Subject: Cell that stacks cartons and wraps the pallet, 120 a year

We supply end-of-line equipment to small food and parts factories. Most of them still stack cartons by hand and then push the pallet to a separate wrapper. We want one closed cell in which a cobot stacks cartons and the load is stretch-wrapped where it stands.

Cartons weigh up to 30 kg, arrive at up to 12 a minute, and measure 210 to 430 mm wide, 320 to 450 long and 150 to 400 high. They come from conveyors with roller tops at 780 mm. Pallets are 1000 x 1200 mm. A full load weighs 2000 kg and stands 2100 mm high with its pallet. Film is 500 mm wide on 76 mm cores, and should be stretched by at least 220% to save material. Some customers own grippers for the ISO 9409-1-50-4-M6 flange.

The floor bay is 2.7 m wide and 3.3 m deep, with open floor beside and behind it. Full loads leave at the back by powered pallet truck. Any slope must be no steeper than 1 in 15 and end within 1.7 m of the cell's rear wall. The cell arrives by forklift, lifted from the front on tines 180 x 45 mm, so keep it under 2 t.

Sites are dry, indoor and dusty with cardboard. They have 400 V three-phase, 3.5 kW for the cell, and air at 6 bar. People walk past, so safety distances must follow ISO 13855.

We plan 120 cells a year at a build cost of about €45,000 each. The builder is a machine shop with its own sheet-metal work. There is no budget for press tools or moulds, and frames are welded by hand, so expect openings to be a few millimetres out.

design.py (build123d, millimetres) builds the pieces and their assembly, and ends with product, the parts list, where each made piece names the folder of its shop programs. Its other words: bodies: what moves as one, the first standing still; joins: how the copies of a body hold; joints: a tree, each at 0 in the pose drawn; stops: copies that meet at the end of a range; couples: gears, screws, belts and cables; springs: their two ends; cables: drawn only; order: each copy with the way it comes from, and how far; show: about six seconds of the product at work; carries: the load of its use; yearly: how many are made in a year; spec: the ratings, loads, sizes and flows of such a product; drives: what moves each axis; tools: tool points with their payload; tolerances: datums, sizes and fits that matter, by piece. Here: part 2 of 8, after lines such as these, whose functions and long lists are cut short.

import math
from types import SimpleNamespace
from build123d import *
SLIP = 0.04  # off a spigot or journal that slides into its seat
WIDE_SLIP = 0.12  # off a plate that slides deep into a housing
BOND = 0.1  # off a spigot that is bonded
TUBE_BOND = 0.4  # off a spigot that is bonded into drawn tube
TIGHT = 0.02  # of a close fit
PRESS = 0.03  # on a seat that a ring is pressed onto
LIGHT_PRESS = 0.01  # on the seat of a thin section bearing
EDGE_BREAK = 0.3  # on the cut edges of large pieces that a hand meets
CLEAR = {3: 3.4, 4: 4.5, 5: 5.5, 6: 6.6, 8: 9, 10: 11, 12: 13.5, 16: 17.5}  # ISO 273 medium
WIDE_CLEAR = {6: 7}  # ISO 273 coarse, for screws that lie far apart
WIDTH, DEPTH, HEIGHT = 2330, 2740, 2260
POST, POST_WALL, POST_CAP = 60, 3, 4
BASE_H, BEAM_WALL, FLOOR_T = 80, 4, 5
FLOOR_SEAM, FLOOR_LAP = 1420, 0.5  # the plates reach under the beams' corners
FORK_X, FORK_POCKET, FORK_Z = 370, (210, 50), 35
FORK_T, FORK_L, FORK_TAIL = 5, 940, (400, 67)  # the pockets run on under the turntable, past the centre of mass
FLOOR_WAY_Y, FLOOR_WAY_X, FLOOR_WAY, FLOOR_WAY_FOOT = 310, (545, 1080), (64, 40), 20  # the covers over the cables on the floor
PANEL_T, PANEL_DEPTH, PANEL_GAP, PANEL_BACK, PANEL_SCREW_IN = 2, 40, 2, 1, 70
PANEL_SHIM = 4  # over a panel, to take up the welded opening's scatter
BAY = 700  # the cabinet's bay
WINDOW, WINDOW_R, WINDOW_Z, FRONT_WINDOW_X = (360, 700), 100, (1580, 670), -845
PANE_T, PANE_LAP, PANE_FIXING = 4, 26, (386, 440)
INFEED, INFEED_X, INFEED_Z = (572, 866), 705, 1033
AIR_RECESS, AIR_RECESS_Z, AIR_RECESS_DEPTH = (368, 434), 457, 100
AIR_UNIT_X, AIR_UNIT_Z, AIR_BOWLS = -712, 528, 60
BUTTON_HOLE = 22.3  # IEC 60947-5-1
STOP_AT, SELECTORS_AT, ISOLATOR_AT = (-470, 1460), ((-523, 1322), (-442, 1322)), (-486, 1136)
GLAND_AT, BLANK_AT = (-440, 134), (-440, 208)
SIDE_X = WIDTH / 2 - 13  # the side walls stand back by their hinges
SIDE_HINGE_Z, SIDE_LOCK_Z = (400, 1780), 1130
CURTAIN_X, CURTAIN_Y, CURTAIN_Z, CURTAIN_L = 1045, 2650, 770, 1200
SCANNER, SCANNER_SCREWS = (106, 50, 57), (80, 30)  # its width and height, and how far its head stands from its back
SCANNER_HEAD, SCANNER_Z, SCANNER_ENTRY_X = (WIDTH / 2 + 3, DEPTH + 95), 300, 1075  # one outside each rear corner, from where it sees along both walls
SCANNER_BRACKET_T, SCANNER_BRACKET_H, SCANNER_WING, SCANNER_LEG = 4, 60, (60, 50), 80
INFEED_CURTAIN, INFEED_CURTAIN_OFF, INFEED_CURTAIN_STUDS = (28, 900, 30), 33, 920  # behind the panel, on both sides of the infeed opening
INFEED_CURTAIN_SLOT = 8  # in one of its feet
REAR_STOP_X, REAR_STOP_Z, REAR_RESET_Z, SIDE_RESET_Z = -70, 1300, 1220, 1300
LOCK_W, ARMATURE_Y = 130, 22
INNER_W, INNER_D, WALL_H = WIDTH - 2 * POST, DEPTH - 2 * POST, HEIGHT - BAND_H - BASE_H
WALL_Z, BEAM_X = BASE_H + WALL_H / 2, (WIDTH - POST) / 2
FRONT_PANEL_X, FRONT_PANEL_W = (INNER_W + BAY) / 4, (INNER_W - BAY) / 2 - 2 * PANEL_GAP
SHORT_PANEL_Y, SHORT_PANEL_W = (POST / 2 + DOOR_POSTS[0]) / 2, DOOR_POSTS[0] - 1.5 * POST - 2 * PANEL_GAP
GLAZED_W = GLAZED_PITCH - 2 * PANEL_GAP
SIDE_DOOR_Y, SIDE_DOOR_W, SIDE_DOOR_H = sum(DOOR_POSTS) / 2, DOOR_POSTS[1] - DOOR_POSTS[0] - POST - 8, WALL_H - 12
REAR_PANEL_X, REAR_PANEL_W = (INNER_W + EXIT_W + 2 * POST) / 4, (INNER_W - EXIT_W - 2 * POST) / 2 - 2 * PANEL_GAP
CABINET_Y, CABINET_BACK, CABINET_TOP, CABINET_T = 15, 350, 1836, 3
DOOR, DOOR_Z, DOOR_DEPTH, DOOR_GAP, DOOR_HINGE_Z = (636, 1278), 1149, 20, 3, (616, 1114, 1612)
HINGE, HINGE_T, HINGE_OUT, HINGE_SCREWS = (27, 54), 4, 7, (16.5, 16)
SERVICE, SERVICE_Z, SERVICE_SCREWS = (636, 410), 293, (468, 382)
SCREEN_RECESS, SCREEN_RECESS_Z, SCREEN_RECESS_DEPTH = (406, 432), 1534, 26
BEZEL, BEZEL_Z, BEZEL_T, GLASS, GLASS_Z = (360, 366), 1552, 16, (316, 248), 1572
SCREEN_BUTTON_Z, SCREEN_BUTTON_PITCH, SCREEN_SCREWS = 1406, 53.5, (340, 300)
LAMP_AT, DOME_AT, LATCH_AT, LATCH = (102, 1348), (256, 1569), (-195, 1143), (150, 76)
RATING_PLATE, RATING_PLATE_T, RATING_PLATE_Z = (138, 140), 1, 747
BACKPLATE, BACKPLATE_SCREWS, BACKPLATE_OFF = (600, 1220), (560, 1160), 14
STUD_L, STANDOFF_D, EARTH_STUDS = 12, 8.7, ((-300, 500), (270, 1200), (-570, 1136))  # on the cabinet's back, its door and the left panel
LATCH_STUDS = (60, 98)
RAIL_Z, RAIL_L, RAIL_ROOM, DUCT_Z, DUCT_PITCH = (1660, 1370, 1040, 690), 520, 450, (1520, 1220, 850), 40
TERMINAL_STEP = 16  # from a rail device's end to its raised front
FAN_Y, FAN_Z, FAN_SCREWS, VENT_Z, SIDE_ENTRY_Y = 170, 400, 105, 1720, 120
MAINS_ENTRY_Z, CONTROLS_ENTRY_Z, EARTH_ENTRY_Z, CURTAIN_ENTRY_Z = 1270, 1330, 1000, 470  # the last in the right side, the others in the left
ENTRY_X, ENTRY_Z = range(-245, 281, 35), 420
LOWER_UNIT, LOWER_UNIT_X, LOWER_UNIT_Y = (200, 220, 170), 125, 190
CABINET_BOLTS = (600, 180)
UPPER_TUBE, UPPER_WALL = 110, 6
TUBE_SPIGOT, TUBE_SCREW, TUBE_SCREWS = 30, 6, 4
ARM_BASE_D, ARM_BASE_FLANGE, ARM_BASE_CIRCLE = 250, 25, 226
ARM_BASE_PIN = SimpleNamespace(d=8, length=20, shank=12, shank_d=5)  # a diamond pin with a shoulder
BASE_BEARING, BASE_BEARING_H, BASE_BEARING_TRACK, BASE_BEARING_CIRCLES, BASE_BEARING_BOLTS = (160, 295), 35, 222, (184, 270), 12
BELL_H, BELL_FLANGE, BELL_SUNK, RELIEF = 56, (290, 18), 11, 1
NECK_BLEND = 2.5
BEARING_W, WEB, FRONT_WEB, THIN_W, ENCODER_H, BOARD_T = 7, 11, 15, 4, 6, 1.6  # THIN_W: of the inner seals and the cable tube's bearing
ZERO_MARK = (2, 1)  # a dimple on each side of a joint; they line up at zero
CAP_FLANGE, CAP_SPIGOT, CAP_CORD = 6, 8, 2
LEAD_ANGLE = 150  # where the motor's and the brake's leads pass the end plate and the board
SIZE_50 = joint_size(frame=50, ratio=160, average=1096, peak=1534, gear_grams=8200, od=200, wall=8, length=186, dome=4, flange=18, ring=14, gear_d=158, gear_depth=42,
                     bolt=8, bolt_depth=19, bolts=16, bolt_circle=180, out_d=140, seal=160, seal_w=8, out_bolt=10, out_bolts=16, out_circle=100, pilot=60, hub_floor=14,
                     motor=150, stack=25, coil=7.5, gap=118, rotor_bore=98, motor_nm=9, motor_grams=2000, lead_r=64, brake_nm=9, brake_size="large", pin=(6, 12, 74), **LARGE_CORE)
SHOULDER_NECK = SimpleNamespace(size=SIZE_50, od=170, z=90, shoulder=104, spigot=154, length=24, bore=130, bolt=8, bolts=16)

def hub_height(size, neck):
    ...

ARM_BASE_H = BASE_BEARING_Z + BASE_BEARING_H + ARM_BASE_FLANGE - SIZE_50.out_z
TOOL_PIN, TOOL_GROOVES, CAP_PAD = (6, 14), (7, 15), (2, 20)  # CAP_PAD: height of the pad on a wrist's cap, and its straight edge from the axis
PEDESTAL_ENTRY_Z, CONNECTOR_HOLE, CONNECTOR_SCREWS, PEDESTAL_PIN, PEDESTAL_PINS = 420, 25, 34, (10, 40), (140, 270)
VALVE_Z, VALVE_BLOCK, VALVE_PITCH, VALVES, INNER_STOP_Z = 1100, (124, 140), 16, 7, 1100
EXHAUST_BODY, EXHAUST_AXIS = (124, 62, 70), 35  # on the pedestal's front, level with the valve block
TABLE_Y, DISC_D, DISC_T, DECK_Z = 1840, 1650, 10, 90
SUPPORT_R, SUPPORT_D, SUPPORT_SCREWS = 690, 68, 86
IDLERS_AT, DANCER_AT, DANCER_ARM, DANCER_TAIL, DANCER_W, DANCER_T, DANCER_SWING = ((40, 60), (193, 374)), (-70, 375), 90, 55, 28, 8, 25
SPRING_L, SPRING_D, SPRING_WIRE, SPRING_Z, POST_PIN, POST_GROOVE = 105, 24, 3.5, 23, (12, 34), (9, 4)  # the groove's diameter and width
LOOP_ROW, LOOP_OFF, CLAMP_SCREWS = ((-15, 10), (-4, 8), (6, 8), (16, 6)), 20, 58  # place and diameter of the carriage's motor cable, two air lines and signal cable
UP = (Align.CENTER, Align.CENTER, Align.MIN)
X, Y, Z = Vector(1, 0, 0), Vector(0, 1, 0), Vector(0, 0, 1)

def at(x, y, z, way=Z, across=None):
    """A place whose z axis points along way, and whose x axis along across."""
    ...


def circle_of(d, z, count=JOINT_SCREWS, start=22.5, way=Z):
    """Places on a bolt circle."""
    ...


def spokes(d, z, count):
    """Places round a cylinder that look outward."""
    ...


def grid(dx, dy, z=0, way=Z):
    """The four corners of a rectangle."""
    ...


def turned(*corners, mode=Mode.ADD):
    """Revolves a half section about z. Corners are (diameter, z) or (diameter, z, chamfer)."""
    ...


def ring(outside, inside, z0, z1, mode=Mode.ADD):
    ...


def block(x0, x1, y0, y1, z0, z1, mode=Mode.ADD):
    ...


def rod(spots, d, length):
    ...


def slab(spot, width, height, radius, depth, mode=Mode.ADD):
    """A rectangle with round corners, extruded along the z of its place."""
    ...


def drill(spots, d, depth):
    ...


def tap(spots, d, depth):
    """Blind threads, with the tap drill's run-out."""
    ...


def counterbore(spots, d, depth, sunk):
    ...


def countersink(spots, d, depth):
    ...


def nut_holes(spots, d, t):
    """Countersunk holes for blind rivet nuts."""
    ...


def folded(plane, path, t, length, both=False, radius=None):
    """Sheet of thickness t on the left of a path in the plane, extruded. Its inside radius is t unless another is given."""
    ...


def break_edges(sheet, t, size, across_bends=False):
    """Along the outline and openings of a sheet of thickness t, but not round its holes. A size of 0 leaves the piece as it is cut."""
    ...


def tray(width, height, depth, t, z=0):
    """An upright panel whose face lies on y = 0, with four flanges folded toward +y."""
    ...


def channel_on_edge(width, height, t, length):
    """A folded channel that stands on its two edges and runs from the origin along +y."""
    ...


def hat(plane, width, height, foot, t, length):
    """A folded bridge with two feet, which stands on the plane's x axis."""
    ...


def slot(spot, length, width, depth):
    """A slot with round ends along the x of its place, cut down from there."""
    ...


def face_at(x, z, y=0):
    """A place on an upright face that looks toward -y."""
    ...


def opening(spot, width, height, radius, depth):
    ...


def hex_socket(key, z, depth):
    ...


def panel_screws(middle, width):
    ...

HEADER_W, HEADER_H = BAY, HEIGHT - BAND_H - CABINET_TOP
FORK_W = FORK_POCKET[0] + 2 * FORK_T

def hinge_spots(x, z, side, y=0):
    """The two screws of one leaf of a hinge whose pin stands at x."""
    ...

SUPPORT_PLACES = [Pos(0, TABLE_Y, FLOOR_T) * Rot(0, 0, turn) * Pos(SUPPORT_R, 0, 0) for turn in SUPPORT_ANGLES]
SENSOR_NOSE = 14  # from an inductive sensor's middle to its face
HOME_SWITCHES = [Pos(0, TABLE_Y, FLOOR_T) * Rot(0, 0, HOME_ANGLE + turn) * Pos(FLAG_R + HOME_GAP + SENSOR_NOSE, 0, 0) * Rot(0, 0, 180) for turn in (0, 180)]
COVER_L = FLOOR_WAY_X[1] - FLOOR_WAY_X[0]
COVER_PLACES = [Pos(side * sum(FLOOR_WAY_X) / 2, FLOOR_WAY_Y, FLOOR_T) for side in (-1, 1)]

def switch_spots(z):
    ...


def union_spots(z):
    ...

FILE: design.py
def cover_spots(z):
    return grid(COVER_L - 80, FLOOR_WAY[0] + FLOOR_WAY_FOOT + 2, z)


def make_floor_plate(y0, y1):
    """Lies between the beams, in the cell's own frame."""
    def within(spots):
        return [spot for spot in spots if y0 < spot.position.Y < y1]

    with BuildPart() as plate:
        block(-INNER_W / 2 - FLOOR_LAP, INNER_W / 2 + FLOOR_LAP, y0, y1, 0, FLOOR_T)
        drill(within([place * Pos(0, side * SUPPORT_SCREWS / 2, 0) for place in SUPPORT_PLACES for side in (-1, 1)]), 5, FLOOR_T)
        for d, spots in ((5, [place * spot for place in COVER_PLACES for spot in cover_spots(0)]),
                         (4, [place * spot for place in HOME_SWITCHES for spot in switch_spots(0)] + [Pos(0, TABLE_Y, 0) * spot for spot in union_spots(FLOOR_T)])):
            if within(spots):
                drill(within(spots), d, FLOOR_T)
    return plate.part


def cabinet_bolts(z):
    return [Pos(0, (CABINET_Y + CABINET_BACK) / 2 + 10, 0) * spot for spot in grid(*CABINET_BOLTS, z)]


def make_fork_channel():
    """Drilled on both sides, so that one piece serves left and right."""
    height = BASE_H - FLOOR_T
    with BuildPart() as channel:
        channel_on_edge(FORK_W, height, FORK_T, FORK_L)
        for y in sorted({spot.position.Y for spot in cabinet_bolts(0)}):
            nut_holes([at(side * (FORK_X - CABINET_BOLTS[0] / 2), y - POST, height) for side in (-1, 1)], 8, FORK_T)
    return channel.part


def make_fork_tail():
    """Carries a fork channel on under the disc. Its closed end keeps a tine from the chain"""
    length, height = FORK_TAIL
    with BuildPart() as tail:
        channel_on_edge(FORK_W, height, FORK_T, length - 2 * FORK_T)
        folded(Plane.YZ, [(length, 0), (length, height), (length - 40, height)], FORK_T, FORK_W - 4 * FORK_T, both=True)
    return tail.part


def make_cable_cover():
    with BuildPart() as cover:
        hat(Plane.YZ, *FLOOR_WAY, FLOOR_WAY_FOOT, PANEL_T, COVER_L)
        drill(cover_spots(PANEL_T), CLEAR[5], PANEL_T)
    return cover.part


# ---------------------------------------------------------------- Wall panels
def panel_spots(width, height, y):
    """Screws in a panel's top and bottom flanges, seen from inside."""
    return [at(x, y, side * (height / 2 - PANEL_T - gap), -side * Z) for side, gap in ((-1, 0), (1, PANEL_SHIM)) for x in panel_screws(0, width)]


def panel(width, height, screw_y):
    """Stands at the foot of an opening of this height."""
    tray(width, height - PANEL_SHIM, PANEL_DEPTH, PANEL_T, -PANEL_SHIM / 2)
    drill(panel_spots(width, height, screw_y), CLEAR[6], PANEL_T)


FRONT_SCREW_Y, SIDE_SCREW_Y = POST / 2 - PANEL_BACK, SIDE_X - BEAM_X


def pane_spots(x, z, y=0):
    return [face_at(x, z, y) * spot for spot in grid(*PANE_FIXING)]


def windows():
    for z in WINDOW_Z:
        opening(face_at(0, z - WALL_Z), *WINDOW, WINDOW_R, PANEL_T)
        drill(pane_spots(0, z - WALL_Z), 4.1, PANEL_T)


def on_left_panel(x, z, y=0):
    return face_at(x + FRONT_PANEL_X, z - WALL_Z, y)


def make_left_front_panel(edge=EDGE_BREAK):
    with BuildPart() as sheet:
        panel(FRONT_PANEL_W, WALL_H, FRONT_SCREW_Y)
        opening(on_left_panel(FRONT_WINDOW_X, WINDOW_Z[0]), *WINDOW, WINDOW_R, PANEL_T)
        drill([on_left_panel(FRONT_WINDOW_X, WINDOW_Z[0]) * spot for spot in grid(*PANE_FIXING)] + [on_left_panel(*EARTH_STUDS[2])], 4 - TIGHT, PANEL_T)  # for flush studs
        opening(face_at(0, AIR_RECESS_Z - WALL_Z), *AIR_RECESS, 28, PANEL_T)
        drill([on_left_panel(*spot) for spot in (STOP_AT, *SELECTORS_AT, ISOLATOR_AT, GLAND_AT, BLANK_AT)], BUTTON_HOLE, PANEL_T)
        break_edges(sheet, PANEL_T, edge)
    return sheet.part


def infeed_curtain_places():
    """On the panel's inner face; each looks across the opening along its x."""
    return [at(INFEED_X - FRONT_PANEL_X + side * (INFEED[0] / 2 + INFEED_CURTAIN_OFF), PANEL_T, INFEED_Z - WALL_Z, Y, -side * X) for side in (-1, 1)]


def infeed_curtain_spots(z):
    return [at(0, side * INFEED_CURTAIN_STUDS / 2, z) for side in (-1, 1)]


def make_right_front_panel(edge=EDGE_BREAK):
    with BuildPart() as sheet:
        panel(FRONT_PANEL_W, WALL_H, FRONT_SCREW_Y)
        opening(face_at(INFEED_X - FRONT_PANEL_X, INFEED_Z - WALL_Z), *INFEED, 6, PANEL_T)
        drill([place * spot for place in infeed_curtain_places() for spot in infeed_curtain_spots(0)], 4 - TIGHT, PANEL_T)  # for flush studs
        break_edges(sheet, PANEL_T, edge)
    return sheet.part


def make_header_panel(edge=EDGE_BREAK):
    with BuildPart() as sheet:
        panel(HEADER_W, HEADER_H, FRONT_SCREW_Y)
        break_edges(sheet, PANEL_T, edge)
    return sheet.part


SIDE_RESET = face_at(0, SIDE_RESET_Z - WALL_Z)


def make_short_side_panel():
    with BuildPart() as sheet:
        panel(SHORT_PANEL_W, WALL_H, SIDE_SCREW_Y)
        drill([SIDE_RESET], BUTTON_HOLE, PANEL_T)
    return sheet.part


def make_glazed_side_panel(edge=EDGE_BREAK):
    with BuildPart() as sheet:
        panel(GLAZED_W, WALL_H, SIDE_SCREW_Y)
        windows()
        break_edges(sheet, PANEL_T, edge)
    return sheet.part


def pull_place(side):
    return face_at(-side * (SIDE_DOOR_W / 2 - 80), SIDE_LOCK_Z - WALL_Z)


def leaf_hinge_spots(side):
    return [spot for z in SIDE_HINGE_Z for spot in hinge_spots(side * (SIDE_DOOR_W / 2 + 2), z - WALL_Z, -side)]


def armature_place(side):
    """Inside the flange on a side door's free edge."""
    return at(-side * (SIDE_DOOR_W / 2 - PANEL_T), ARMATURE_Y, SIDE_LOCK_Z - WALL_Z, side * X)


def armature_spots(z):
    return [at(0, side * 25, z, -Z) for side in (-1, 1)]


def make_side_door(side, edge=EDGE_BREAK):
    with BuildPart() as door:
        tray(SIDE_DOOR_W, SIDE_DOOR_H, PANEL_DEPTH, PANEL_T)
        windows()
        opening(pull_place(side), 40, 110, 4, PANEL_T)
        nut_holes(leaf_hinge_spots(side), 4, PANEL_T)
        drill([armature_place(side) * spot for spot in armature_spots(-PANEL_T)], CLEAR[4], PANEL_T)
        break_edges(door, PANEL_T, edge)
    return door.part


def curtain_spots(side):
    return [face_at(side * (REAR_PANEL_X - CURTAIN_X), CURTAIN_Z - WALL_Z + k * CURTAIN_L / 3) for k in (-1, 1)]


REAR_STOP, REAR_RESET = (face_at(REAR_STOP_X, z - WALL_Z) for z in (REAR_STOP_Z, REAR_RESET_Z))
SCANNER_FRAME = Pos(*SCANNER_HEAD, 0) * Rot(0, 0, -45) * Pos(0, -SCANNER[2], 0)  # the middle of the right scanner's back; y looks out along the corner's diagonal
SCANNER_LEG_Y = DEPTH - PANEL_BACK + SCANNER_BRACKET_T
SCANNER_WEB = ((SCANNER_FRAME * Pos(-SCANNER_WING[0], 0, 0)).position.Y - SCANNER_LEG_Y) * math.sqrt(2)
SCANNER_LEG_PLACE = Pos(-SCANNER_WING[0], -SCANNER_WEB, 0) * Rot(0, 0, 45)
SCANNER_LEG_SPOTS = [SCANNER_LEG_PLACE * at(-SCANNER_LEG * k, 0, 0, Y) for k in (0.35, 0.8)]
SCANNER_LEG_X = [(SCANNER_FRAME * spot).position.X for spot in SCANNER_LEG_SPOTS]


def scanner_place(side):
    return at(side * SCANNER_FRAME.position.X, SCANNER_FRAME.position.Y, SCANNER_Z, Vector(side, 1), Vector(-1, side))


def on_rear_panel(side, x, y=0):
    """At the scanner's height, x from the cell's middle."""
    return face_at(side * (REAR_PANEL_X - x), SCANNER_Z - WALL_Z, y)


def make_rear_panel(side):
    with BuildPart() as sheet:
        panel(REAR_PANEL_W, WALL_H, FRONT_SCREW_Y)
        drill(curtain_spots(side), WIDE_CLEAR[6], PANEL_T)
        nut_holes([on_rear_panel(side, x) for x in SCANNER_LEG_X], 6, PANEL_T)
        drill([on_rear_panel(side, SCANNER_ENTRY_X)] + ([REAR_STOP, REAR_RESET] if side < 0 else []), BUTTON_HOLE, PANEL_T)
    return sheet.part


def make_scanner_bracket():
    """Drawn at the right corner; turned over, it serves the left"""
    t, (inner, outer), wing = SCANNER_BRACKET_T, SCANNER_WING, at(0, 0, 0, Y)
    with BuildPart() as bracket:
        folded(Plane.XY, [(outer, 0), (-inner, 0), (-inner, -SCANNER_WEB), (SCANNER_LEG_PLACE * Pos(-SCANNER_LEG, 0, 0)).position], t, SCANNER_BRACKET_H, both=True)
        drill([wing * spot for spot in grid(*SCANNER_SCREWS)], CLEAR[5], t)
        drill([wing], 20, t)  # for the M12 plug
        drill(SCANNER_LEG_SPOTS, CLEAR[6], t)
    return bracket.part


def make_pane():
    with BuildPart() as pane:
        slab(Pos(), WINDOW[0] + 2 * PANE_LAP, WINDOW[1] + 2 * PANE_LAP, WINDOW_R + PANE_LAP, PANE_T)
        drill(grid(*PANE_FIXING, PANE_T), 5.1, PANE_T)  # wide, so that it can grow when warm
    return pane.part


AIR_OUTLET = (150, 55)  # where the hose leaves the recess's floor, from its middle and its back


def air_unit_spots(y=0):
    """In the recess's own frame, which looks backward."""
    return [face_at(-(AIR_UNIT_X + FRONT_PANEL_X) + k * AIR_BOWLS / 2, AIR_UNIT_Z - AIR_RECESS_Z, y) for k in (-1, 1)]


def make_air_recess():
    width, height = (size + 2 * PANEL_T + 2 for size in AIR_RECESS)
    with BuildPart() as pan:
        tray(width, height, AIR_RECESS_DEPTH, PANEL_T)
        drill(air_unit_spots(), CLEAR[6], PANEL_T)
        drill([at(-AIR_OUTLET[0], AIR_OUTLET[1], -height / 2, -Z)], BUTTON_HOLE, PANEL_T)
    return pan.part


# ---------------------------------------------------------------- Control cabinet
CABINET_H = CABINET_TOP - BASE_H
BACKPLATE_Y = CABINET_BACK - PANEL_T - BACKPLATE_OFF - CABINET_T


def service_spots(y=0):
    return [face_at(0, 0, y) * spot for spot in grid(*SERVICE_SCREWS)]


def door_hinge_spots(side):
    """In the cabinet door's frame: on its own leaf, or to the right of the pins."""
    return [spot for z in DOOR_HINGE_Z for spot in hinge_spots((DOOR[0] + DOOR_GAP) / 2, z - DOOR_Z, side)]


def make_cabinet_frame(edge=EDGE_BREAK):
    with BuildPart() as frame:
        block(-BAY / 2, BAY / 2, 0, CABINET_T, BASE_H, CABINET_TOP)
        opening(face_at(0, DOOR_Z), DOOR[0] + 2 * DOOR_GAP, DOOR[1] + 2 * DOOR_GAP, 3, CABINET_T)
        opening(face_at(0, SERVICE_Z), SERVICE[0] - 60, SERVICE[1] - 60, 10, CABINET_T)
        nut_holes([Pos(0, 0, SERVICE_Z) * spot for spot in service_spots()], 6, CABINET_T)
        nut_holes([Pos(0, 0, DOOR_Z) * spot for spot in door_hinge_spots(1)], 4, CABINET_T)
        break_edges(frame, CABINET_T, edge)
    return frame.part


def fan_place():
    return at(-BAY / 2, FAN_Y, FAN_Z, -X)


def side_entries():
    return [at(-BAY / 2, SIDE_ENTRY_Y, z, -X) for z in (MAINS_ENTRY_Z, CONTROLS_ENTRY_Z, EARTH_ENTRY_Z)] + [at(BAY / 2, SIDE_ENTRY_Y, CURTAIN_ENTRY_Z, X)]


def back_entries():
    return [at(x, CABINET_BACK, ENTRY_Z, Y) for x in ENTRY_X]


def make_cabinet_shell():
    """Back and sides in one, in the cell's own frame"""
    half, front = BAY / 2, CABINET_Y + CABINET_T
    with BuildPart() as shell:
        folded(Plane.XY.offset(BASE_H + CABINET_T), [(half, front), (half, CABINET_BACK), (-half, CABINET_BACK), (-half, front)], PANEL_T, CABINET_H - 2 * CABINET_T)
        drill(side_entries() + back_entries(), BUTTON_HOLE, PANEL_T)
        drill([fan_place() * spot for spot in grid(FAN_SCREWS, FAN_SCREWS)], CLEAR[4], PANEL_T)
        drill([Pos(0, 0, DOOR_Z) * spot for spot in backplate_spots(CABINET_BACK - PANEL_T)], STANDOFF_D, PANEL_T)
        drill([face_at(*EARTH_STUDS[0], CABINET_BACK - PANEL_T)], 4 - TIGHT, PANEL_T)
        for k in range(-3, 4):  # air comes in at the fan and leaves high on the other side
            slot(fan_place() * Pos(0, 13 * k, 0), 84, 7, PANEL_T)
            slot(at(half, FAN_Y, VENT_Z + 13 * k, X), 160, 7, PANEL_T)
    return shell.part


def cabinet_lid():
    block(-BAY / 2, BAY / 2, CABINET_Y + CABINET_T, CABINET_BACK, 0, CABINET_T)


def lower_unit_spots(z):
    return grid(LOWER_UNIT[0] - 60, LOWER_UNIT[1] + 24, z)[::3]


LOWER_UNIT_PLACES = [Pos(side * LOWER_UNIT_X, LOWER_UNIT_Y, CABINET_T) for side in (-1, 1)]


def make_cabinet_floor():
    with BuildPart() as plate:
        cabinet_lid()
        drill(cabinet_bolts(CABINET_T), CLEAR[8], CABINET_T)
        nut_holes([place * spot for place in LOWER_UNIT_PLACES for spot in lower_unit_spots(0)], 5, CABINET_T)
    return plate.part


def make_cabinet_roof(edge=EDGE_BREAK):
    with BuildPart() as plate:
        cabinet_lid()
        nut_holes([at(x, POST / 2, CABINET_T) for x in panel_screws(0, HEADER_W)], 6, CABINET_T)
        break_edges(plate, CABINET_T, edge)
    return plate.part


def on_door(x, z, y=0):
    return face_at(x, z - DOOR_Z, y)


def make_cabinet_door(edge=EDGE_BREAK):
    with BuildPart() as door:
        tray(*DOOR, DOOR_DEPTH, PANEL_T)
        opening(on_door(0, SCREEN_RECESS_Z), *SCREEN_RECESS, 22, PANEL_T)
        opening(on_door(*LATCH_AT), *LATCH, 6, PANEL_T)
        drill([on_door(*DOME_AT)], BUTTON_HOLE, PANEL_T)
        drill([on_door(*EARTH_STUDS[1])] + [on_door(*LATCH_AT) * spot for spot in grid(*LATCH_STUDS)[::3]], 4 - TIGHT, PANEL_T)  # for flush studs
        nut_holes(door_hinge_spots(-1), 4, PANEL_T)
        break_edges(door, PANEL_T, edge)
    return door.part


def make_screen_recess():
    """Its own frame looks backward."""
    middle = face_at(0, BEZEL_Z - SCREEN_RECESS_Z)
    with BuildPart() as pan:
        tray(SCREEN_RECESS[0] + 6, SCREEN_RECESS[1] + 6, SCREEN_RECESS_DEPTH, PANEL_T)
        opening(middle, BEZEL[0] - 40, BEZEL[1] - 30, 3, PANEL_T)
        drill([middle * spot for spot in grid(*SCREEN_SCREWS)], CLEAR[4], PANEL_T)
        drill([face_at(-LAMP_AT[0], LAMP_AT[1] - SCREEN_RECESS_Z)], BUTTON_HOLE, PANEL_T)
    return pan.part


KEEPER_REACH = 43


def make_door_keeper():
    """Stops the shut door, and the latch's bolt catches behind it"""
    with BuildPart() as keeper:
        folded(Plane.XY, [(0, 40), (0, 0), (KEEPER_REACH, 0)], CABINET_T, 120, both=True)
    return keeper.part


def make_service_panel(edge=EDGE_BREAK):
    with BuildPart() as sheet:
        slab(face_at(0, 0), *SERVICE, 3, PANEL_T)
        drill(service_spots(-PANEL_T), CLEAR[6], PANEL_T)
        break_edges(sheet, PANEL_T, edge)
    return sheet.part


def make_rating_plate():
    with BuildPart() as plate:
        slab(Pos(), *RATING_PLATE, 3, RATING_PLATE_T)
    return plate.part


def backplate_spots(y=0):
    return [face_at(0, 0, y) * spot for spot in grid(*BACKPLATE_SCREWS)]


def rail_spots(z):
    return [at(side * (RAIL_L / 2 - 12), 0, z) for side in (-1, 1)]


def backplate_nuts():
    return [face_at(0, z - DOOR_Z) * spot for z in RAIL_Z + DUCT_Z for spot in rail_spots(0)]


def make_backplate():
    with BuildPart() as plate:
        slab(face_at(0, 0, CABINET_T), *BACKPLATE, 5, CABINET_T)
        drill(backplate_spots(), CLEAR[6], CABINET_T)
        nut_holes(backplate_nuts(), 5, CABINET_T)
    return plate.part


# ---------------------------------------------------------------- Bought fittings and switchgear. Those in a panel stand on its face, z outward.
def make_rivet():
    with BuildPart() as rivet:
        grip = PANEL_T + PANE_T
        turned((0, -grip - 2.4), (4, -grip - 1.9), (7, -grip), (4, -grip), (4, 0), (7, 0), (4, 1.9), (0, 2.4))
    return rivet.part


def make_clinch_stud():
    with BuildPart() as stud:
        turned((0, 0), (4, 0), (4, STUD_L, 0.45), (0, STUD_L))
    return stud.part


def make_weld_stud():
    with BuildPart() as stud:
        turned((0, 0), (7.5, 0), (7.5, 1), (6, 1), (6, STUD_L, 0.6), (0, STUD_L))
    return stud.part


def make_nut(d, across, height):
    with BuildPart() as nut:
        with BuildSketch():
            RegularPolygon(across / 2, 6, major_radius=False)
            Circle(d / 2, mode=Mode.SUBTRACT)
        extrude(amount=height)
    return nut.part


def make_clinch_standoff():
    with BuildPart() as spacer:
        ring(STANDOFF_D, 6, 0, PANEL_T + BACKPLATE_OFF)
    return spacer.part


def make_shim_pack():
    with BuildPart() as pack:
        ring(18, 6.4, 0, PANEL_SHIM)
    return pack.part


def make_shoulder_screw():
    with BuildPart() as screw:
        turned((0, -13), (8, -13, 0.8), (8, 0), (9.97, 0), (9.97, 10.25), (16, 10.25), (16, 17.25, 0.8), (0, 17.25))
        hex_socket(5, 17.25, 4)
    return screw.part


def make_anchor_pin():
    """A spring's hook lies in one of its two grooves."""
    d, height = POST_PIN
    with BuildPart() as pin:
        turned((0, -8), (8, -8, 0.8), (8, 0), (d, 0), (d, height, 1), (0, height))
        for z in (SPRING_Z, SPRING_Z - DANCER_T - 2):
            ring(d, POST_GROOVE[0], z - POST_GROOVE[1] / 2, z + POST_GROOVE[1] / 2, Mode.SUBTRACT)
        hex_socket(5, height, 4)
    return pin.part


def make_hinge_leaf(moving):
    """The pin stands along z, HINGE_OUT in front of y = 0; the fixed leaf lies toward +x."""
    side, (width, height) = -1 if moving else 1, HINGE
    with BuildPart() as leaf:
        block(side * (HINGE_OUT + 0.5), side * width, -HINGE_T, 0, -height / 2, height / 2)
        for z0, z1 in ([(-11.8, 11.8)] if moving else [(-height / 2, -12), (12, height / 2)]):
            rod([at(0, -HINGE_OUT, z0)], 12, z1 - z0)
            block(side * 2, side * width, -HINGE_T, 0, z0, z1)
        if moving:
            drill([at(0, -HINGE_OUT, height / 2)], 5.1, height)
        else:
            rod([at(0, -HINGE_OUT, -height / 2)], 5, height)
        drill(hinge_spots(0, 0, side, -HINGE_T), CLEAR[4], HINGE_T)
    return leaf.part


def make_door_pull():
    with BuildPart() as pull:
        slab(Pos(), 52, 122, 6, 2)
        slab(Pos(), 40, 110, 4, -22)
        opening(at(0, 0, 2), 34, 104, 4, 21)
    return pull.part


def make_door_interlock():
    with BuildPart() as lock:
        slab(at(0, 0, 0, Y), LOCK_W, 100, 4, 28)
        rod([at(0, 28, 0, Y)], 20, 12)
        rod([at(0, 40, 0, Y)], 40, 8)  # the escape release
        counterbore([at(0, 28, k * 35, Y) for k in (-1, 1)], 5, 28, 15)
    return lock.part


def make_door_armature():
    with BuildPart() as armature:
        block(6 - ARMATURE_Y, PANEL_DEPTH - ARMATURE_Y, -40, 40, 0, 28)
        drill(armature_spots(0), 4, 10)
    return armature.part


BOLT_Z, BOLT_THROW = -DOOR_DEPTH - CABINET_T - 0.8, 14


def make_latch_case():
    width, height = LATCH
    with BuildPart() as case:
        slab(at(0, 0, 2), width - 0.4, height - 0.4, 6, -40)
        slab(at(0, 0, -PANEL_T), width, height + 40, 6, -PANE_T)
        opening(at(0, 0, 2), width - 14, height - 14, 5, 22)
        block(7 - width / 2, width / 2 - 7, 4, height / 2 - 7, -3, 1)  # the paddle
        block(-width / 2, -20, -10.1, 10.1, BOLT_Z - 8.1, BOLT_Z + 0.1, Mode.SUBTRACT)
        drill(grid(*LATCH_STUDS, -PANEL_T)[::3], CLEAR[4], PANE_T)
    return case.part


def make_latch_bolt():
    tip = -DOOR[0] / 2 - LATCH_AT[0] + 3
    with BuildPart() as bolt:
        block(tip, -20 - BOLT_THROW, -10, 10, BOLT_Z - 8, BOLT_Z)
        chamfer(bolt.edges().filter_by(Axis.Y).group_by(Axis.X)[0].sort_by(Axis.Z)[0], 6)
    return bolt.part


def barrel(length):
    """The threaded neck of a 22 mm device, and its contact block."""
    turned((0, 0), (22, 0), (22, -14), (19, -14), (19, -length), (0, -length))


def make_stop_collar():
    with BuildPart() as collar:
        barrel(52)
        turned((0, 0), (68, 0), (68, 8, 3), (30, 10), (30, 16), (0, 16))
    return collar.part


def make_stop_head():
    with BuildPart() as head:
        turned((0, 16), (24, 16), (24, 22), (40, 24), (40, 32), (28, 37), (0, 38))
    return head.part


def make_selector_body():
    with BuildPart() as body:
        barrel(60)
        slab(Pos(), 56, 56, 7, 8)
        ring(32, 8, 8, 13)
    return body.part


def make_selector_knob():
    with BuildPart() as knob:
        slab(at(0, 0, 13) * Rot(0, 0, -20), 10, 30, 4, 15)
        turned((0, 8), (8, 8), (8, 13), (24, 13), (24, 16), (0, 16))
    return knob.part


def make_isolator_body():
    with BuildPart() as body:
        barrel(75)
        slab(Pos(), 62, 62, 4, 10)
    return body.part


def make_isolator_knob():
    with BuildPart() as knob:
        turned((0, 10), (50, 10), (50, 20, 2), (0, 20))
        slab(at(0, 0, 20), 13, 50, 6, 18)
    return knob.part


def make_isolator_tag():
    with BuildPart() as tag:
        slab(at(0, 41, 0), 62, 20, 2, 5)
    return tag.part


def make_lamp(d, height):
    with BuildPart() as lamp:
        barrel(40)
        turned((0, 0), (d, 0), (d, 0.4 * height), (0.85 * d, 0.75 * height), (0.5 * d, 0.95 * height), (0, height))
    return lamp.part


def make_cable_gland():
    with BuildPart() as gland:
        with BuildSketch():
            RegularPolygon(14, 6, major_radius=False)
        extrude(amount=6)
        turned((0, -14), (22, -14), (22, 0), (26, 0), (26, 18), (18, 24), (0, 24))
        drill([at(0, 0, 24)], 10.5, 38)
    return gland.part


def make_blanking_plug():
    with BuildPart() as plug:
        turned((0, -14), (22, -14), (22, 0), (27, 0), (27, 3, 1), (0, 3))
    return plug.part


def make_grommet(t):
    with BuildPart() as grommet:
        turned((14, 2), (28, 2, 1), (28, 0), (BUTTON_HOLE, 0), (BUTTON_HOLE, -t), (24.4, -t), (21, -t - 3), (14, -t - 3))
    return grommet.part


def screen_button(k):
    return at(k * SCREEN_BUTTON_PITCH, SCREEN_BUTTON_Z - BEZEL_Z, BEZEL_T)


def make_screen_case():
    with BuildPart() as case:
        slab(Pos(), *BEZEL, 22, BEZEL_T)
        slab(Pos(), BEZEL[0] - 42, BEZEL[1] - 32, 4, -45)
        opening(at(0, GLASS_Z - BEZEL_Z, BEZEL_T), GLASS[0] + 3, GLASS[1] + 3, 3, 2)
        rod([screen_button(2)], 26, 3)  # the cap of the USB socket
        drill([screen_button(k) for k in range(-2, 2)], 19, 10)
        drill(grid(*SCREEN_SCREWS, 0, -Z), 4, 10)
    return case.part


def make_screen_glass():
    with BuildPart() as glass:
        slab(Pos(), *GLASS, 2, -2)
    return glass.part


def make_screen_stop():
    with BuildPart() as button:
        turned((0, -10), (19, -10), (19, 0), (42, 0), (42, 3, 1), (20, 3), (20, 9), (32, 11), (32, 18, 3), (0, 18))
    return button.part


def make_screen_button():
    with BuildPart() as button:
        turned((0, -10), (19, -10), (19, 0), (25, 0), (25, 3, 1), (18, 3), (18, 4.5, 0.5), (0, 4.5))
    return button.part


AIR_AXIS = 36  # of the air unit's bowls, from its back
AIR_PORTS, AIR_KNOB = [at(-AIR_BOWLS, 0, AIR_AXIS, -X), at(AIR_BOWLS, 0, AIR_AXIS, X, -Z)], at(6 - AIR_BOWLS / 2, 31, AIR_AXIS, Y)


def make_air_unit_body():
    """Filter regulator and lubricator side by side along x, y up."""
    with BuildPart() as body:
        slab(Pos(), 2 * AIR_BOWLS, 62, 5, 2 * AIR_AXIS - 6)
        for x in (-AIR_BOWLS / 2, AIR_BOWLS / 2):
            rod([at(x, -31, AIR_AXIS, -Y)], 52, 128)
            rod([at(x, -159, AIR_AXIS, -Y)], 38, 10)
            for y in (-62, -122):
                slot(at(x, y, AIR_AXIS + 27, Z, Y), 42, 11, 6)
        rod([at(AIR_BOWLS / 2, 31, AIR_AXIS, Y)], 16, 22)
        rod([at(-AIR_BOWLS / 2 - 2, -14, 2 * AIR_AXIS - 6)], 50, 24)
        drill([at(-AIR_BOWLS / 2 - 2, -14, 2 * AIR_AXIS + 18)], 43, 3)
        drill([at(k * AIR_BOWLS / 2, 0, 0, -Z) for k in (-1, 1)], 6, 12)
        drill(AIR_PORTS + [AIR_KNOB], 22, 12)
    return body.part


def make_air_unit_knob():
    with BuildPart() as knob:
        turned((0, -12), (22, -12), (22, 0), (62, 0), (62, 20, 3), (54, 20), (52, 74, 5), (0, 74))
    return knob.part


def make_air_unit_dial():
    with BuildPart() as dial:
        ring(43, 0, -3, -1)
    return dial.part


def make_air_inlet():
    with BuildPart() as coupler:
        turned((9, -10), (22, -10), (22, 0), (24, 0), (24, 14), (40, 14), (40, 42, 3), (32, 42), (26, 68), (15, 72), (15, 96, 2), (9, 96))
    return coupler.part


def make_air_outlet():
    with BuildPart() as tee:
        turned((0, -10), (22, -10), (22, 22), (18, 22), (18, 46), (0, 46))
        rod([at(0, 0, 16, Y)], 14, 48)
    return tee.part


def make_light_curtain():
    reach = DEPTH - PANEL_BACK - PANEL_T - CURTAIN_Y
    with BuildPart() as bar:
        slab(at(0, reach, -CURTAIN_L / 2), 40, 36, 5, CURTAIN_L - 40)
        for k in (-1, 1):
            block(-12, 12, 0, reach, k * CURTAIN_L / 3 - 10, k * CURTAIN_L / 3 + 10)
            drill([face_at(0, k * CURTAIN_L / 3)], 6, 12)
    return bar.part

def make_light_curtain_cap():
    with BuildPart() as cap:
        slab(at(0, DEPTH - PANEL_BACK - PANEL_T - CURTAIN_Y, CURTAIN_L / 2 - 40), 36, 32, 8, 40)
    return cap.part


def make_infeed_curtain():
    width, length, depth = INFEED_CURTAIN
    with BuildPart() as bar:
        slab(Pos(), width, length, 2, depth)
        slab(Pos(), width - 8, INFEED_CURTAIN_STUDS + 20, 4, PANE_T)
        opening(at(width / 2, 0, depth / 2, X), length - 20, 14, 2, 0.5)  # the window of its beams
        fixed, sliding = infeed_curtain_spots(PANE_T)
        drill([fixed], CLEAR[4], PANE_T)
        slot(sliding * Rot(0, 0, 90), INFEED_CURTAIN_SLOT, CLEAR[4], PANE_T)
    return bar.part


def make_scanner():
    """Its head looks out level over three quarters of a turn."""
    width, height, reach = SCANNER
    with BuildPart() as scanner:
        block(-width / 2, width / 2, -height / 2, height / 2, 0, reach)
        rod([at(0, -height / 2, reach, Y)], width, height)
        rod([at(0, height / 2, reach, Y)], 84, 36)
        drill(grid(*SCANNER_SCREWS, 0, -Z), 5, 10)
    return scanner.part


def make_din_rail():
    """EN 60715, 35 x 7.5."""
    with BuildPart() as rail:
        block(-RAIL_L / 2, RAIL_L / 2, -17.5, 17.5, 6.5, 7.5)
        block(-RAIL_L / 2, RAIL_L / 2, -13.5, 13.5, 0, 7.5)
        block(-RAIL_L / 2, RAIL_L / 2, -12.5, 12.5, 1, 7.5, Mode.SUBTRACT)
        drill(rail_spots(1), CLEAR[5], 1)
    return rail.part


def make_wiring_duct():
    with BuildPart() as duct:
        block(-RAIL_L / 2, RAIL_L / 2, -20, 20, 0, 40)
        block(-RAIL_L / 2, RAIL_L / 2, -18, 18, 2, 40, Mode.SUBTRACT)
        with Locations((0, 0, 23)):
            with GridLocations(DUCT_PITCH, 0, 12, 1):
                Box(24, 40, 34, mode=Mode.SUBTRACT)
        drill(rail_spots(2), CLEAR[5], 2)
    return duct.part


def make_rail_device(width, height, depth, poles):
    """Switchgear that clips on the rail, with a row of screw terminals above and below."""
    with BuildPart() as device:
        block(-width / 2, width / 2, -height / 2, height / 2, 2, depth - 14)
        block(-width / 2, width / 2, TERMINAL_STEP - height / 2, height / 2 - TERMINAL_STEP, depth - 14, depth)
        block(-width / 2, width / 2, -17.5, 17.5, 2, 7.5, Mode.SUBTRACT)
        with Locations((0, 0, depth - 14)):
            with GridLocations(width / poles, height - TERMINAL_STEP, poles, 2):
                Box(min(6, width / poles - 1.5), 7, 8, mode=Mode.SUBTRACT)
    return device.part


def make_lower_unit():
    width, depth, height = LOWER_UNIT
    with BuildPart() as unit:
        block(-width / 2, width / 2, -depth / 2, depth / 2, 0, height)
        block(-width / 2, width / 2, -depth / 2 - 22, depth / 2 + 22, 0, 2)
        for k in range(6):
            slot(face_at(0, 40 + 16 * k, -depth / 2), width - 60, 7, 3)
        drill(lower_unit_spots(2), CLEAR[5], 2)
    return unit.part


def make_fan():
    with BuildPart() as fan:
        slab(Pos(), 120, 120, 6, -38)
        ring(114, 46, -38, -4, Mode.SUBTRACT)
        for turn in (0, 90, 180, 270):
            opening(Rot(0, 0, turn) * Pos(25, 25, 0), 34, 34, 12, 4)
        drill(grid(FAN_SCREWS, FAN_SCREWS), 4, 12)
    return fan.part


def make_sensor(height, looks=Z):
    """A block sensor on a foot. One that looks along x is inductive, with a face of 18."""
    with BuildPart() as sensor:
        slab(Pos(), 50, 22, 3, 5)
        slab(Pos(), 26, 22, 3, height)
        if looks == X:
            rod([at(0, 0, height - 11, X)], 18, SENSOR_NOSE)
        else:
            drill([at(0, 11, height - 8, Y) if looks == Y else at(0, 0, height)], 12, 0.5)
        drill(switch_spots(5), CLEAR[4], 5)
    return sensor.part


def clamp_spots(z):
    return [at(side * CLAMP_SCREWS / 2, 0, z) for side in (-1, 1)]


def make_cable_clamp():
    with BuildPart() as clamp:
        slab(Pos(), CLAMP_SCREWS + 12, 24, 3, 4)
        block(-22, 22, -12, 12, 0, LOOP_OFF + 10)
        for x, d in LOOP_ROW:
            drill([at(x, 12, LOOP_OFF, Y)], d + 0.2, 24)
        drill(clamp_spots(4), CLEAR[4], 4)
    return clamp.part


def valve_spots(z):
    return [at(0, side * (VALVE_BLOCK[1] / 2 - 8), z) for side in (-1, 1)]


def make_valve_block():
    with BuildPart() as valves:
        slab(Pos(), *VALVE_BLOCK, 3, 14)
        with Locations((0, 0, 14)):
            with GridLocations(VALVE_PITCH, 0, VALVES, 1):
                Box(VALVE_PITCH - 1, 110, 38, align=UP)
        drill(valve_spots(14), CLEAR[5], 14)
    return valves.part


def make_exhaust_valve():
    """On the right a branch, which keeps its air. On the left the two valves in series, with their solenoids above and their silencer below."""
    width, height, depth = EXHAUST_BODY
    with BuildPart() as valve:
        slab(Pos(), width / 2, VALVE_BLOCK[1], 3, 4)
        slab(Pos(), width, height, 5, depth)
        for x in (-width / 4 - 12, 12 - width / 4):
            block(x - 11, x + 11, height / 2, height / 2 + 60, 12, depth - 12)
        rod([at(-width / 4, -height / 2, EXHAUST_AXIS, -Y)], 40, 80)
        drill(valve_spots(4), CLEAR[5], 4)
    return valve.part


def make_base_connector():
    """Socket and plug are drawn as one"""
    with BuildPart() as connector:
        slab(Pos(), CONNECTOR_SCREWS + 10, CONNECTOR_SCREWS + 10, 4, 3)
        turned((0, -14), (CONNECTOR_HOLE - 0.5, -14), (CONNECTOR_HOLE - 0.5, 0), (32, 0), (32, 14), (36, 14), (36, 32, 1), (28, 34), (24, 62, 2), (0, 62))
        drill(grid(CONNECTOR_SCREWS, CONNECTOR_SCREWS, 3), CLEAR[4], 3)
    return connector.part


def stop_box_spots(z):
    return [at(0, side * 42, z) for side in (-1, 1)]


STOP_BOX_H = 50


def make_stop_box():
    with BuildPart() as box:
        slab(Pos(), 68, 68, 8, STOP_BOX_H)
        slab(Pos(), 20, 98, 4, 4)
        turned((0, 0), (30, 0), (30, STOP_BOX_H + 6), (0, STOP_BOX_H + 6))
        drill(stop_box_spots(4), CLEAR[5], 4)
    return box.part


# ---------------------------------------------------------------- Joint modules
def neck_place(neck):
    """The neck's shoulder, with z along the spigot."""
    return at(neck.shoulder, 0, -neck.z, X)


def case_spots(s, z):
    return circle_of(s.bolt_circle, z, s.bolts, 180 / s.bolts)


def output_spots(s, z):
    return circle_of(s.out_circle, z, s.out_bolts, 180 / s.out_bolts)


def plate_spots(s, z):
    return circle_of(s.plate_circle, z, 4, 45, -Z)


def cap_spots(s, z):
    return circle_of(s.od - s.wall, z, 4, 45, -Z)


def brake_spots(s, z):
    return circle_of(s.brake_circle, z, 3, 0, -Z)


def board_spots(s, z, way=-Z):
    return circle_of(s.board_circle, z, 3, 60, way)


def channel_ends(neck):
    """Middles of the two ends of the cable channel in the neck's floor, along the joint's axis."""
    return -neck.z, -neck.z - neck.bore / 2 + neck.size.channel / 2 + 1


def housing_bores(s):
    """The inside of a housing, from the reducer's seat down to the cap. The front bearing and the rotor's seal share one bore."""
    coils, floor, web = s.motor - 3, s.bearing_z - 0.2 - THIN_W, s.web_z - FRONT_WEB
    return [(s.gear_d, 0), (s.gear_d, s.web_z), (s.bearing, s.web_z), (s.bearing, floor), (s.bearing - 4, floor), (s.bearing - 4, web),
            (coils, web), (coils, s.stator_z), (s.motor + BOND, s.stator_z), (s.motor + BOND, s.plate_z), (s.room, s.plate_z), (s.room, -s.length)]


def make_housing(neck):
    s, mouth = neck.size, neck_place(neck)
    bores = housing_bores(s)
    with BuildPart() as housing:
        ring(s.od, 0, -s.length, 0)
        rod([at(0, 0, -neck.z, X)], neck.od, neck.shoulder)
        fillet(housing.edges().filter_by(GeomType.BSPLINE), NECK_BLEND)
        with Locations(mouth):
            Cylinder((neck.spigot - SLIP) / 2, neck.length, align=UP)
        chamfer(housing.faces().sort_by(Axis.X)[-1].edges(), 0.8)
        turned((0, 0), (s.gear_d + 1.6, 0), (s.gear_d, -0.8), *bores[1:-1], (s.room, 0.8 - s.length), (s.room + 1.6, -s.length), (0, -s.length), mode=Mode.SUBTRACT)
        drill([mouth * Pos(0, 0, neck.length)], neck.bore, neck.shoulder + neck.length - s.od / 2)
        with BuildSketch(Plane.YZ.offset(s.channel_x)) as channel:  # the cable's way from the neck to the board
            near, far = channel_ends(neck)
            with Locations((0, (near + far) / 2)):
                SlotCenterToCenter(near - far, s.channel, rotation=90)
        extrude(channel.sketch, s.od / 2 - s.channel_x, mode=Mode.SUBTRACT)
        tap(case_spots(s, 0), s.bolt, s.bolt_depth)
        tap(plate_spots(s, s.plate_z), s.plate_bolt, 13)
        tap(cap_spots(s, -s.length), 3, 8)
        drill([mouth * p for p in spokes(neck.spigot, neck.length / 2, neck.bolts)], neck.bolt, (neck.spigot - neck.bore) / 2 + 1)
    return housing.part


def zero_mark(d, z):
    drill([at(d / 2, 0, z, X)], *ZERO_MARK)


def make_seal_ring(s):
    with BuildPart() as seal_ring:
        turned((s.out_d + 2, 0), (s.od, 0, 0.5), (s.od, s.ring, 1), (s.seal, s.ring, 0.5), (s.seal, s.ring - s.seal_w), (s.out_d + 2, s.ring - s.seal_w))
        counterbore(case_spots(s, s.ring), s.bolt, s.ring, s.bolt + 0.5)
        zero_mark(s.od, s.ring - 3)
    return seal_ring.part


def base_bearing_spots(outer, z, way=Z):
    return circle_of(BASE_BEARING_CIRCLES[outer], z, BASE_BEARING_BOLTS, 180 / BASE_BEARING_BOLTS, way)


def make_base_bell():
    """Takes the seal ring's place on the base joint, and leads the arm's weight and moment past the reducer into the base bearing"""
    s, (flange, t), bore, land = SIZE_50, BELL_FLANGE, BASE_BEARING[0] + 4, BASE_BEARING_TRACK + 20
    with BuildPart() as bell:
        turned((s.out_d + 2, 0), (s.od, 0, 0.5), (s.od, BELL_H - t - 8), (s.od + 16, BELL_H - t), (flange, BELL_H - t, 1), (flange, BELL_H, 1), (land, BELL_H), (land, BELL_H - RELIEF),
               (bore, BELL_H - RELIEF), (bore, s.ring + 2), (s.seal, s.ring), (s.seal, s.ring - s.seal_w), (s.out_d + 2, s.ring - s.seal_w))
        counterbore(case_spots(s, BELL_H - RELIEF), s.bolt, BELL_H, BELL_SUNK - RELIEF)
        drill(base_bearing_spots(True, BELL_H), 10, t)
        zero_mark(flange, BELL_H - t / 2)
    return bell.part


def make_base_bearing_outer():
    track, middle = BASE_BEARING_TRACK + 0.5, BASE_BEARING_H / 2
    with BuildPart() as outer:
        turned((track, 0), (BASE_BEARING[1], 0, 2), (BASE_BEARING[1], BASE_BEARING_H, 2), (track, BASE_BEARING_H), (track, middle + 8), (track + 16, middle), (track, middle - 8))
        counterbore(base_bearing_spots(True, BASE_BEARING_H), 10, BASE_BEARING_H, 11)
    return outer.part


def make_base_bearing_inner():
    track, middle = BASE_BEARING_TRACK, BASE_BEARING_H / 2
    with BuildPart() as inner:
        turned((BASE_BEARING[0], 0, 2), (track, 0), (track, middle - 8), (track + 16, middle), (track, middle + 8), (track, BASE_BEARING_H), (BASE_BEARING[0], BASE_BEARING_H, 2))
        drill(base_bearing_spots(False, BASE_BEARING_H), 10, BASE_BEARING_H)
    return inner.part


def flats_of(s):
    """From and to of the rotor shaft's two pairs of flats: for the wave generator, and for the brake disc."""
    return (s.web_z + 1, s.web_z + 16), (s.encoder_z, s.brake_z - 1)


def make_rotor_shaft(s):
    """Its bearings are held by retaining compound. The wave generator and the brake disc slide on flats, which carry the torque."""
    (nose_z, tip), (brake_end, brake_start) = flats_of(s)
    seat, hub, nose, encoder = s.journal - SLIP, s.rotor_bore - BOND, s.nose - SLIP, s.encoder_seat + PRESS
    front, rear, end = s.stator_z + 2, s.stator_z - s.stack - 2, s.encoder_z - ENCODER_H / 2
    with BuildPart() as shaft:
        turned((s.shaft_bore, tip - THIN_W), (s.tube_bearing, tip - THIN_W), (s.tube_bearing, tip, 0.3), (nose, tip, 0.5), (nose, nose_z), (seat, nose_z, 0.5), (seat, s.bearing_z),
               (s.collar, s.bearing_z, 0.3), (s.collar, front + 2), (hub + 4, front + 2), (hub + 4, front), (hub, front), (hub, rear, 0.5), (s.collar, rear), (s.collar, s.plate_z),
               (seat, s.plate_z), (seat, brake_start, 0.5), (nose, brake_start), (nose, brake_end, 0.5), (encoder, brake_end), (encoder, end, 0.3),
               (s.tube_bearing + SLIP, end, 0.3), (s.tube_bearing + SLIP, end + 2 * THIN_W), (s.shaft_bore, end + 2 * THIN_W))
        for z0, z1 in flats_of(s):
            for side in (-1, 1):
                block(side * (s.flats - BOND) / 2, side * s.nose, -s.nose, s.nose, z0, z1, Mode.SUBTRACT)
    return shaft.part


def make_end_plate(s):
    with BuildPart() as plate:
        turned((s.bearing + SLIP, 0, 0.4), (s.room - WIDE_SLIP, 0, 0.8), (s.room - WIDE_SLIP, -WEB, 0.5), (s.bearing - 4, -WEB), (s.bearing - 4, -BEARING_W), (s.bearing + SLIP, -BEARING_W))
        slab(at(s.channel_x + s.channel, 0, -WEB), 2 * s.channel, s.channel, s.channel / 2 - 1, WEB, Mode.SUBTRACT)  # the arm cable passes here
        drill([Rot(0, 0, LEAD_ANGLE) * Pos(s.lead_r + 2, 0, 0)], s.cable + 6, WEB)  # and the motor's lead here
        drill(plate_spots(s, -WEB), CLEAR[s.plate_bolt], WEB)
        drill(brake_spots(s, -WEB), s.brake_bolt, WEB)
        drill(board_spots(s, -WEB), 3, WEB)
    return plate.part


def make_cable_tube(s):
    """Turns with the output: it shields the cable from the rotor, and carries the output encoder's ring beside its bearing."""
    top, end, bore = s.out_z + s.hub_floor, s.board_z - BOARD_T, s.tube - 2 * s.tube_wall
    journal, seat, shoulder = s.tube + LIGHT_PRESS, s.tube - 1 + PRESS, s.encoder_z - ENCODER_H / 2 - 0.5
    with BuildPart() as tube:
        turned((bore, top + 2, 0.8), (s.tube + 4, top + 2, 0.3), (s.tube + 4, top), (journal, top), (journal, shoulder), (seat, shoulder), (seat, end, 0.3), (bore, end, 0.3))
    return tube.part


def make_joint_cap(s, pad=0):
    spigot, groove, top = s.room - BOND, s.room - 1.6 * CAP_CORD, -CAP_FLANGE - s.dome
    near, far = (CAP_SPIGOT - 1.4 * CAP_CORD) / 2, (CAP_SPIGOT + 1.4 * CAP_CORD) / 2
    with BuildPart() as cap:
        turned((0, top - pad), (s.room - 1, top - pad, s.dome / 2 + pad), (s.room - 1, -CAP_FLANGE), (s.od, -CAP_FLANGE, 0.5), (s.od, 0, 0.5), (spigot, 0), (spigot, near), (groove, near),
               (groove, far), (spigot, far), (spigot, CAP_SPIGOT, 0.8), (s.room - 8, CAP_SPIGOT), (s.room - 8, top + 3, 1), (0, top + 3))
        if pad:
            block(CAP_PAD[1], s.od, -s.od, s.od, top - pad, top, Mode.SUBTRACT)
        drill(cap_spots(s, -CAP_FLANGE), CLEAR[3], CAP_FLANGE)
    return cap.part


def hub_foot(s):
    """The corners of a hub's section that sit on a reducer: its floor, the cable tube's seat and the pilot."""
    return (s.tube + BOND, s.hub_floor, 0.4), (s.tube + BOND, -3), (s.pilot - SLIP, -3, 0.5), (s.pilot - SLIP, 0)


def hub_pin(s, z=0, way=-Z):
    return at(s.pin[2] / 2, 0, z, way)


def hub_pin_hole(s):
    drill([hub_pin(s)], s.pin[0], s.pin[1] / 2 + 1.5)


def hub_holes(s):
    drill(output_spots(s, s.hub_floor), CLEAR[s.out_bolt], s.hub_floor)
    hub_pin_hole(s)


def make_hub(s, neck):
    """A cup on a reducer's output that takes the next housing's neck."""
    top = hub_height(s, neck)
    with BuildPart() as hub:
        turned(*hub_foot(s), (neck.od, 0, 0.5), (neck.od, top, 0.5), (neck.spigot, top, 0.5), (neck.spigot, s.hub_floor))
        hub_holes(s)
        countersink(spokes(neck.od, top - neck.length / 2, neck.bolts), neck.bolt, (neck.od - neck.spigot) / 2 + 1)
        zero_mark(neck.od, 3)
    return hub.part


def base_pin(z, way=Z):
    return at(ARM_BASE_CIRCLE / 2, 0, z, way)


def make_arm_base():
    """Its shoulder is faced to suit the bell, so that the bearing and the reducer's output seat together"""
    s, shoulder, seat, rim = SIZE_50, ARM_BASE_H - ARM_BASE_FLANGE, BASE_BEARING[0] - SLIP, ARM_BASE_D - BOND
    with BuildPart() as base:
        turned(*hub_foot(s), (seat - 2, 0, 1), (seat - 2, shoulder - BASE_BEARING_H - 2), (seat, shoulder - BASE_BEARING_H), (seat, shoulder), (BASE_BEARING_TRACK - 12, shoulder),
               (BASE_BEARING_TRACK - 12, shoulder + RELIEF), (rim, shoulder + RELIEF, 1), (rim, ARM_BASE_H, 0.5), (SHOULDER_NECK.bore, ARM_BASE_H, 1), (SHOULDER_NECK.bore, s.hub_floor))
        hub_holes(s)
        counterbore(base_bearing_spots(False, ARM_BASE_H), 10, ARM_BASE_FLANGE, 11)
        drill(circle_of(ARM_BASE_CIRCLE, ARM_BASE_H), 12, ARM_BASE_FLANGE)
        drill([base_pin(ARM_BASE_H)], ARM_BASE_PIN.d, ARM_BASE_PIN.length - ARM_BASE_PIN.shank + 2.5)
        zero_mark(rim, shoulder + 5)
    return base.part


def make_tube_cone(neck, length):
    """Joins a housing's neck to the upper arm's tube."""
    socket, spigot, top = neck.length + 1, UPPER_TUBE - 2 * UPPER_WALL - TUBE_BOND, length + TUBE_SPIGOT
    with BuildPart() as cone:
        turned((neck.spigot, 0, 0.5), (neck.od, 0, 0.5), (neck.od, socket + 2), (UPPER_TUBE, length - 2), (UPPER_TUBE, length), (spigot, length), (spigot, top, 1),
               (spigot - 20, top, 1), (spigot - 20, length - 2), (neck.bore, socket), (neck.spigot, socket))
        countersink(spokes(neck.od, neck.length / 2, neck.bolts), neck.bolt, (neck.od - neck.spigot) / 2 + 1)
        drill(spokes(spigot, length + TUBE_SPIGOT / 2, TUBE_SCREWS), TUBE_SCREW, 11)
    return cone.part
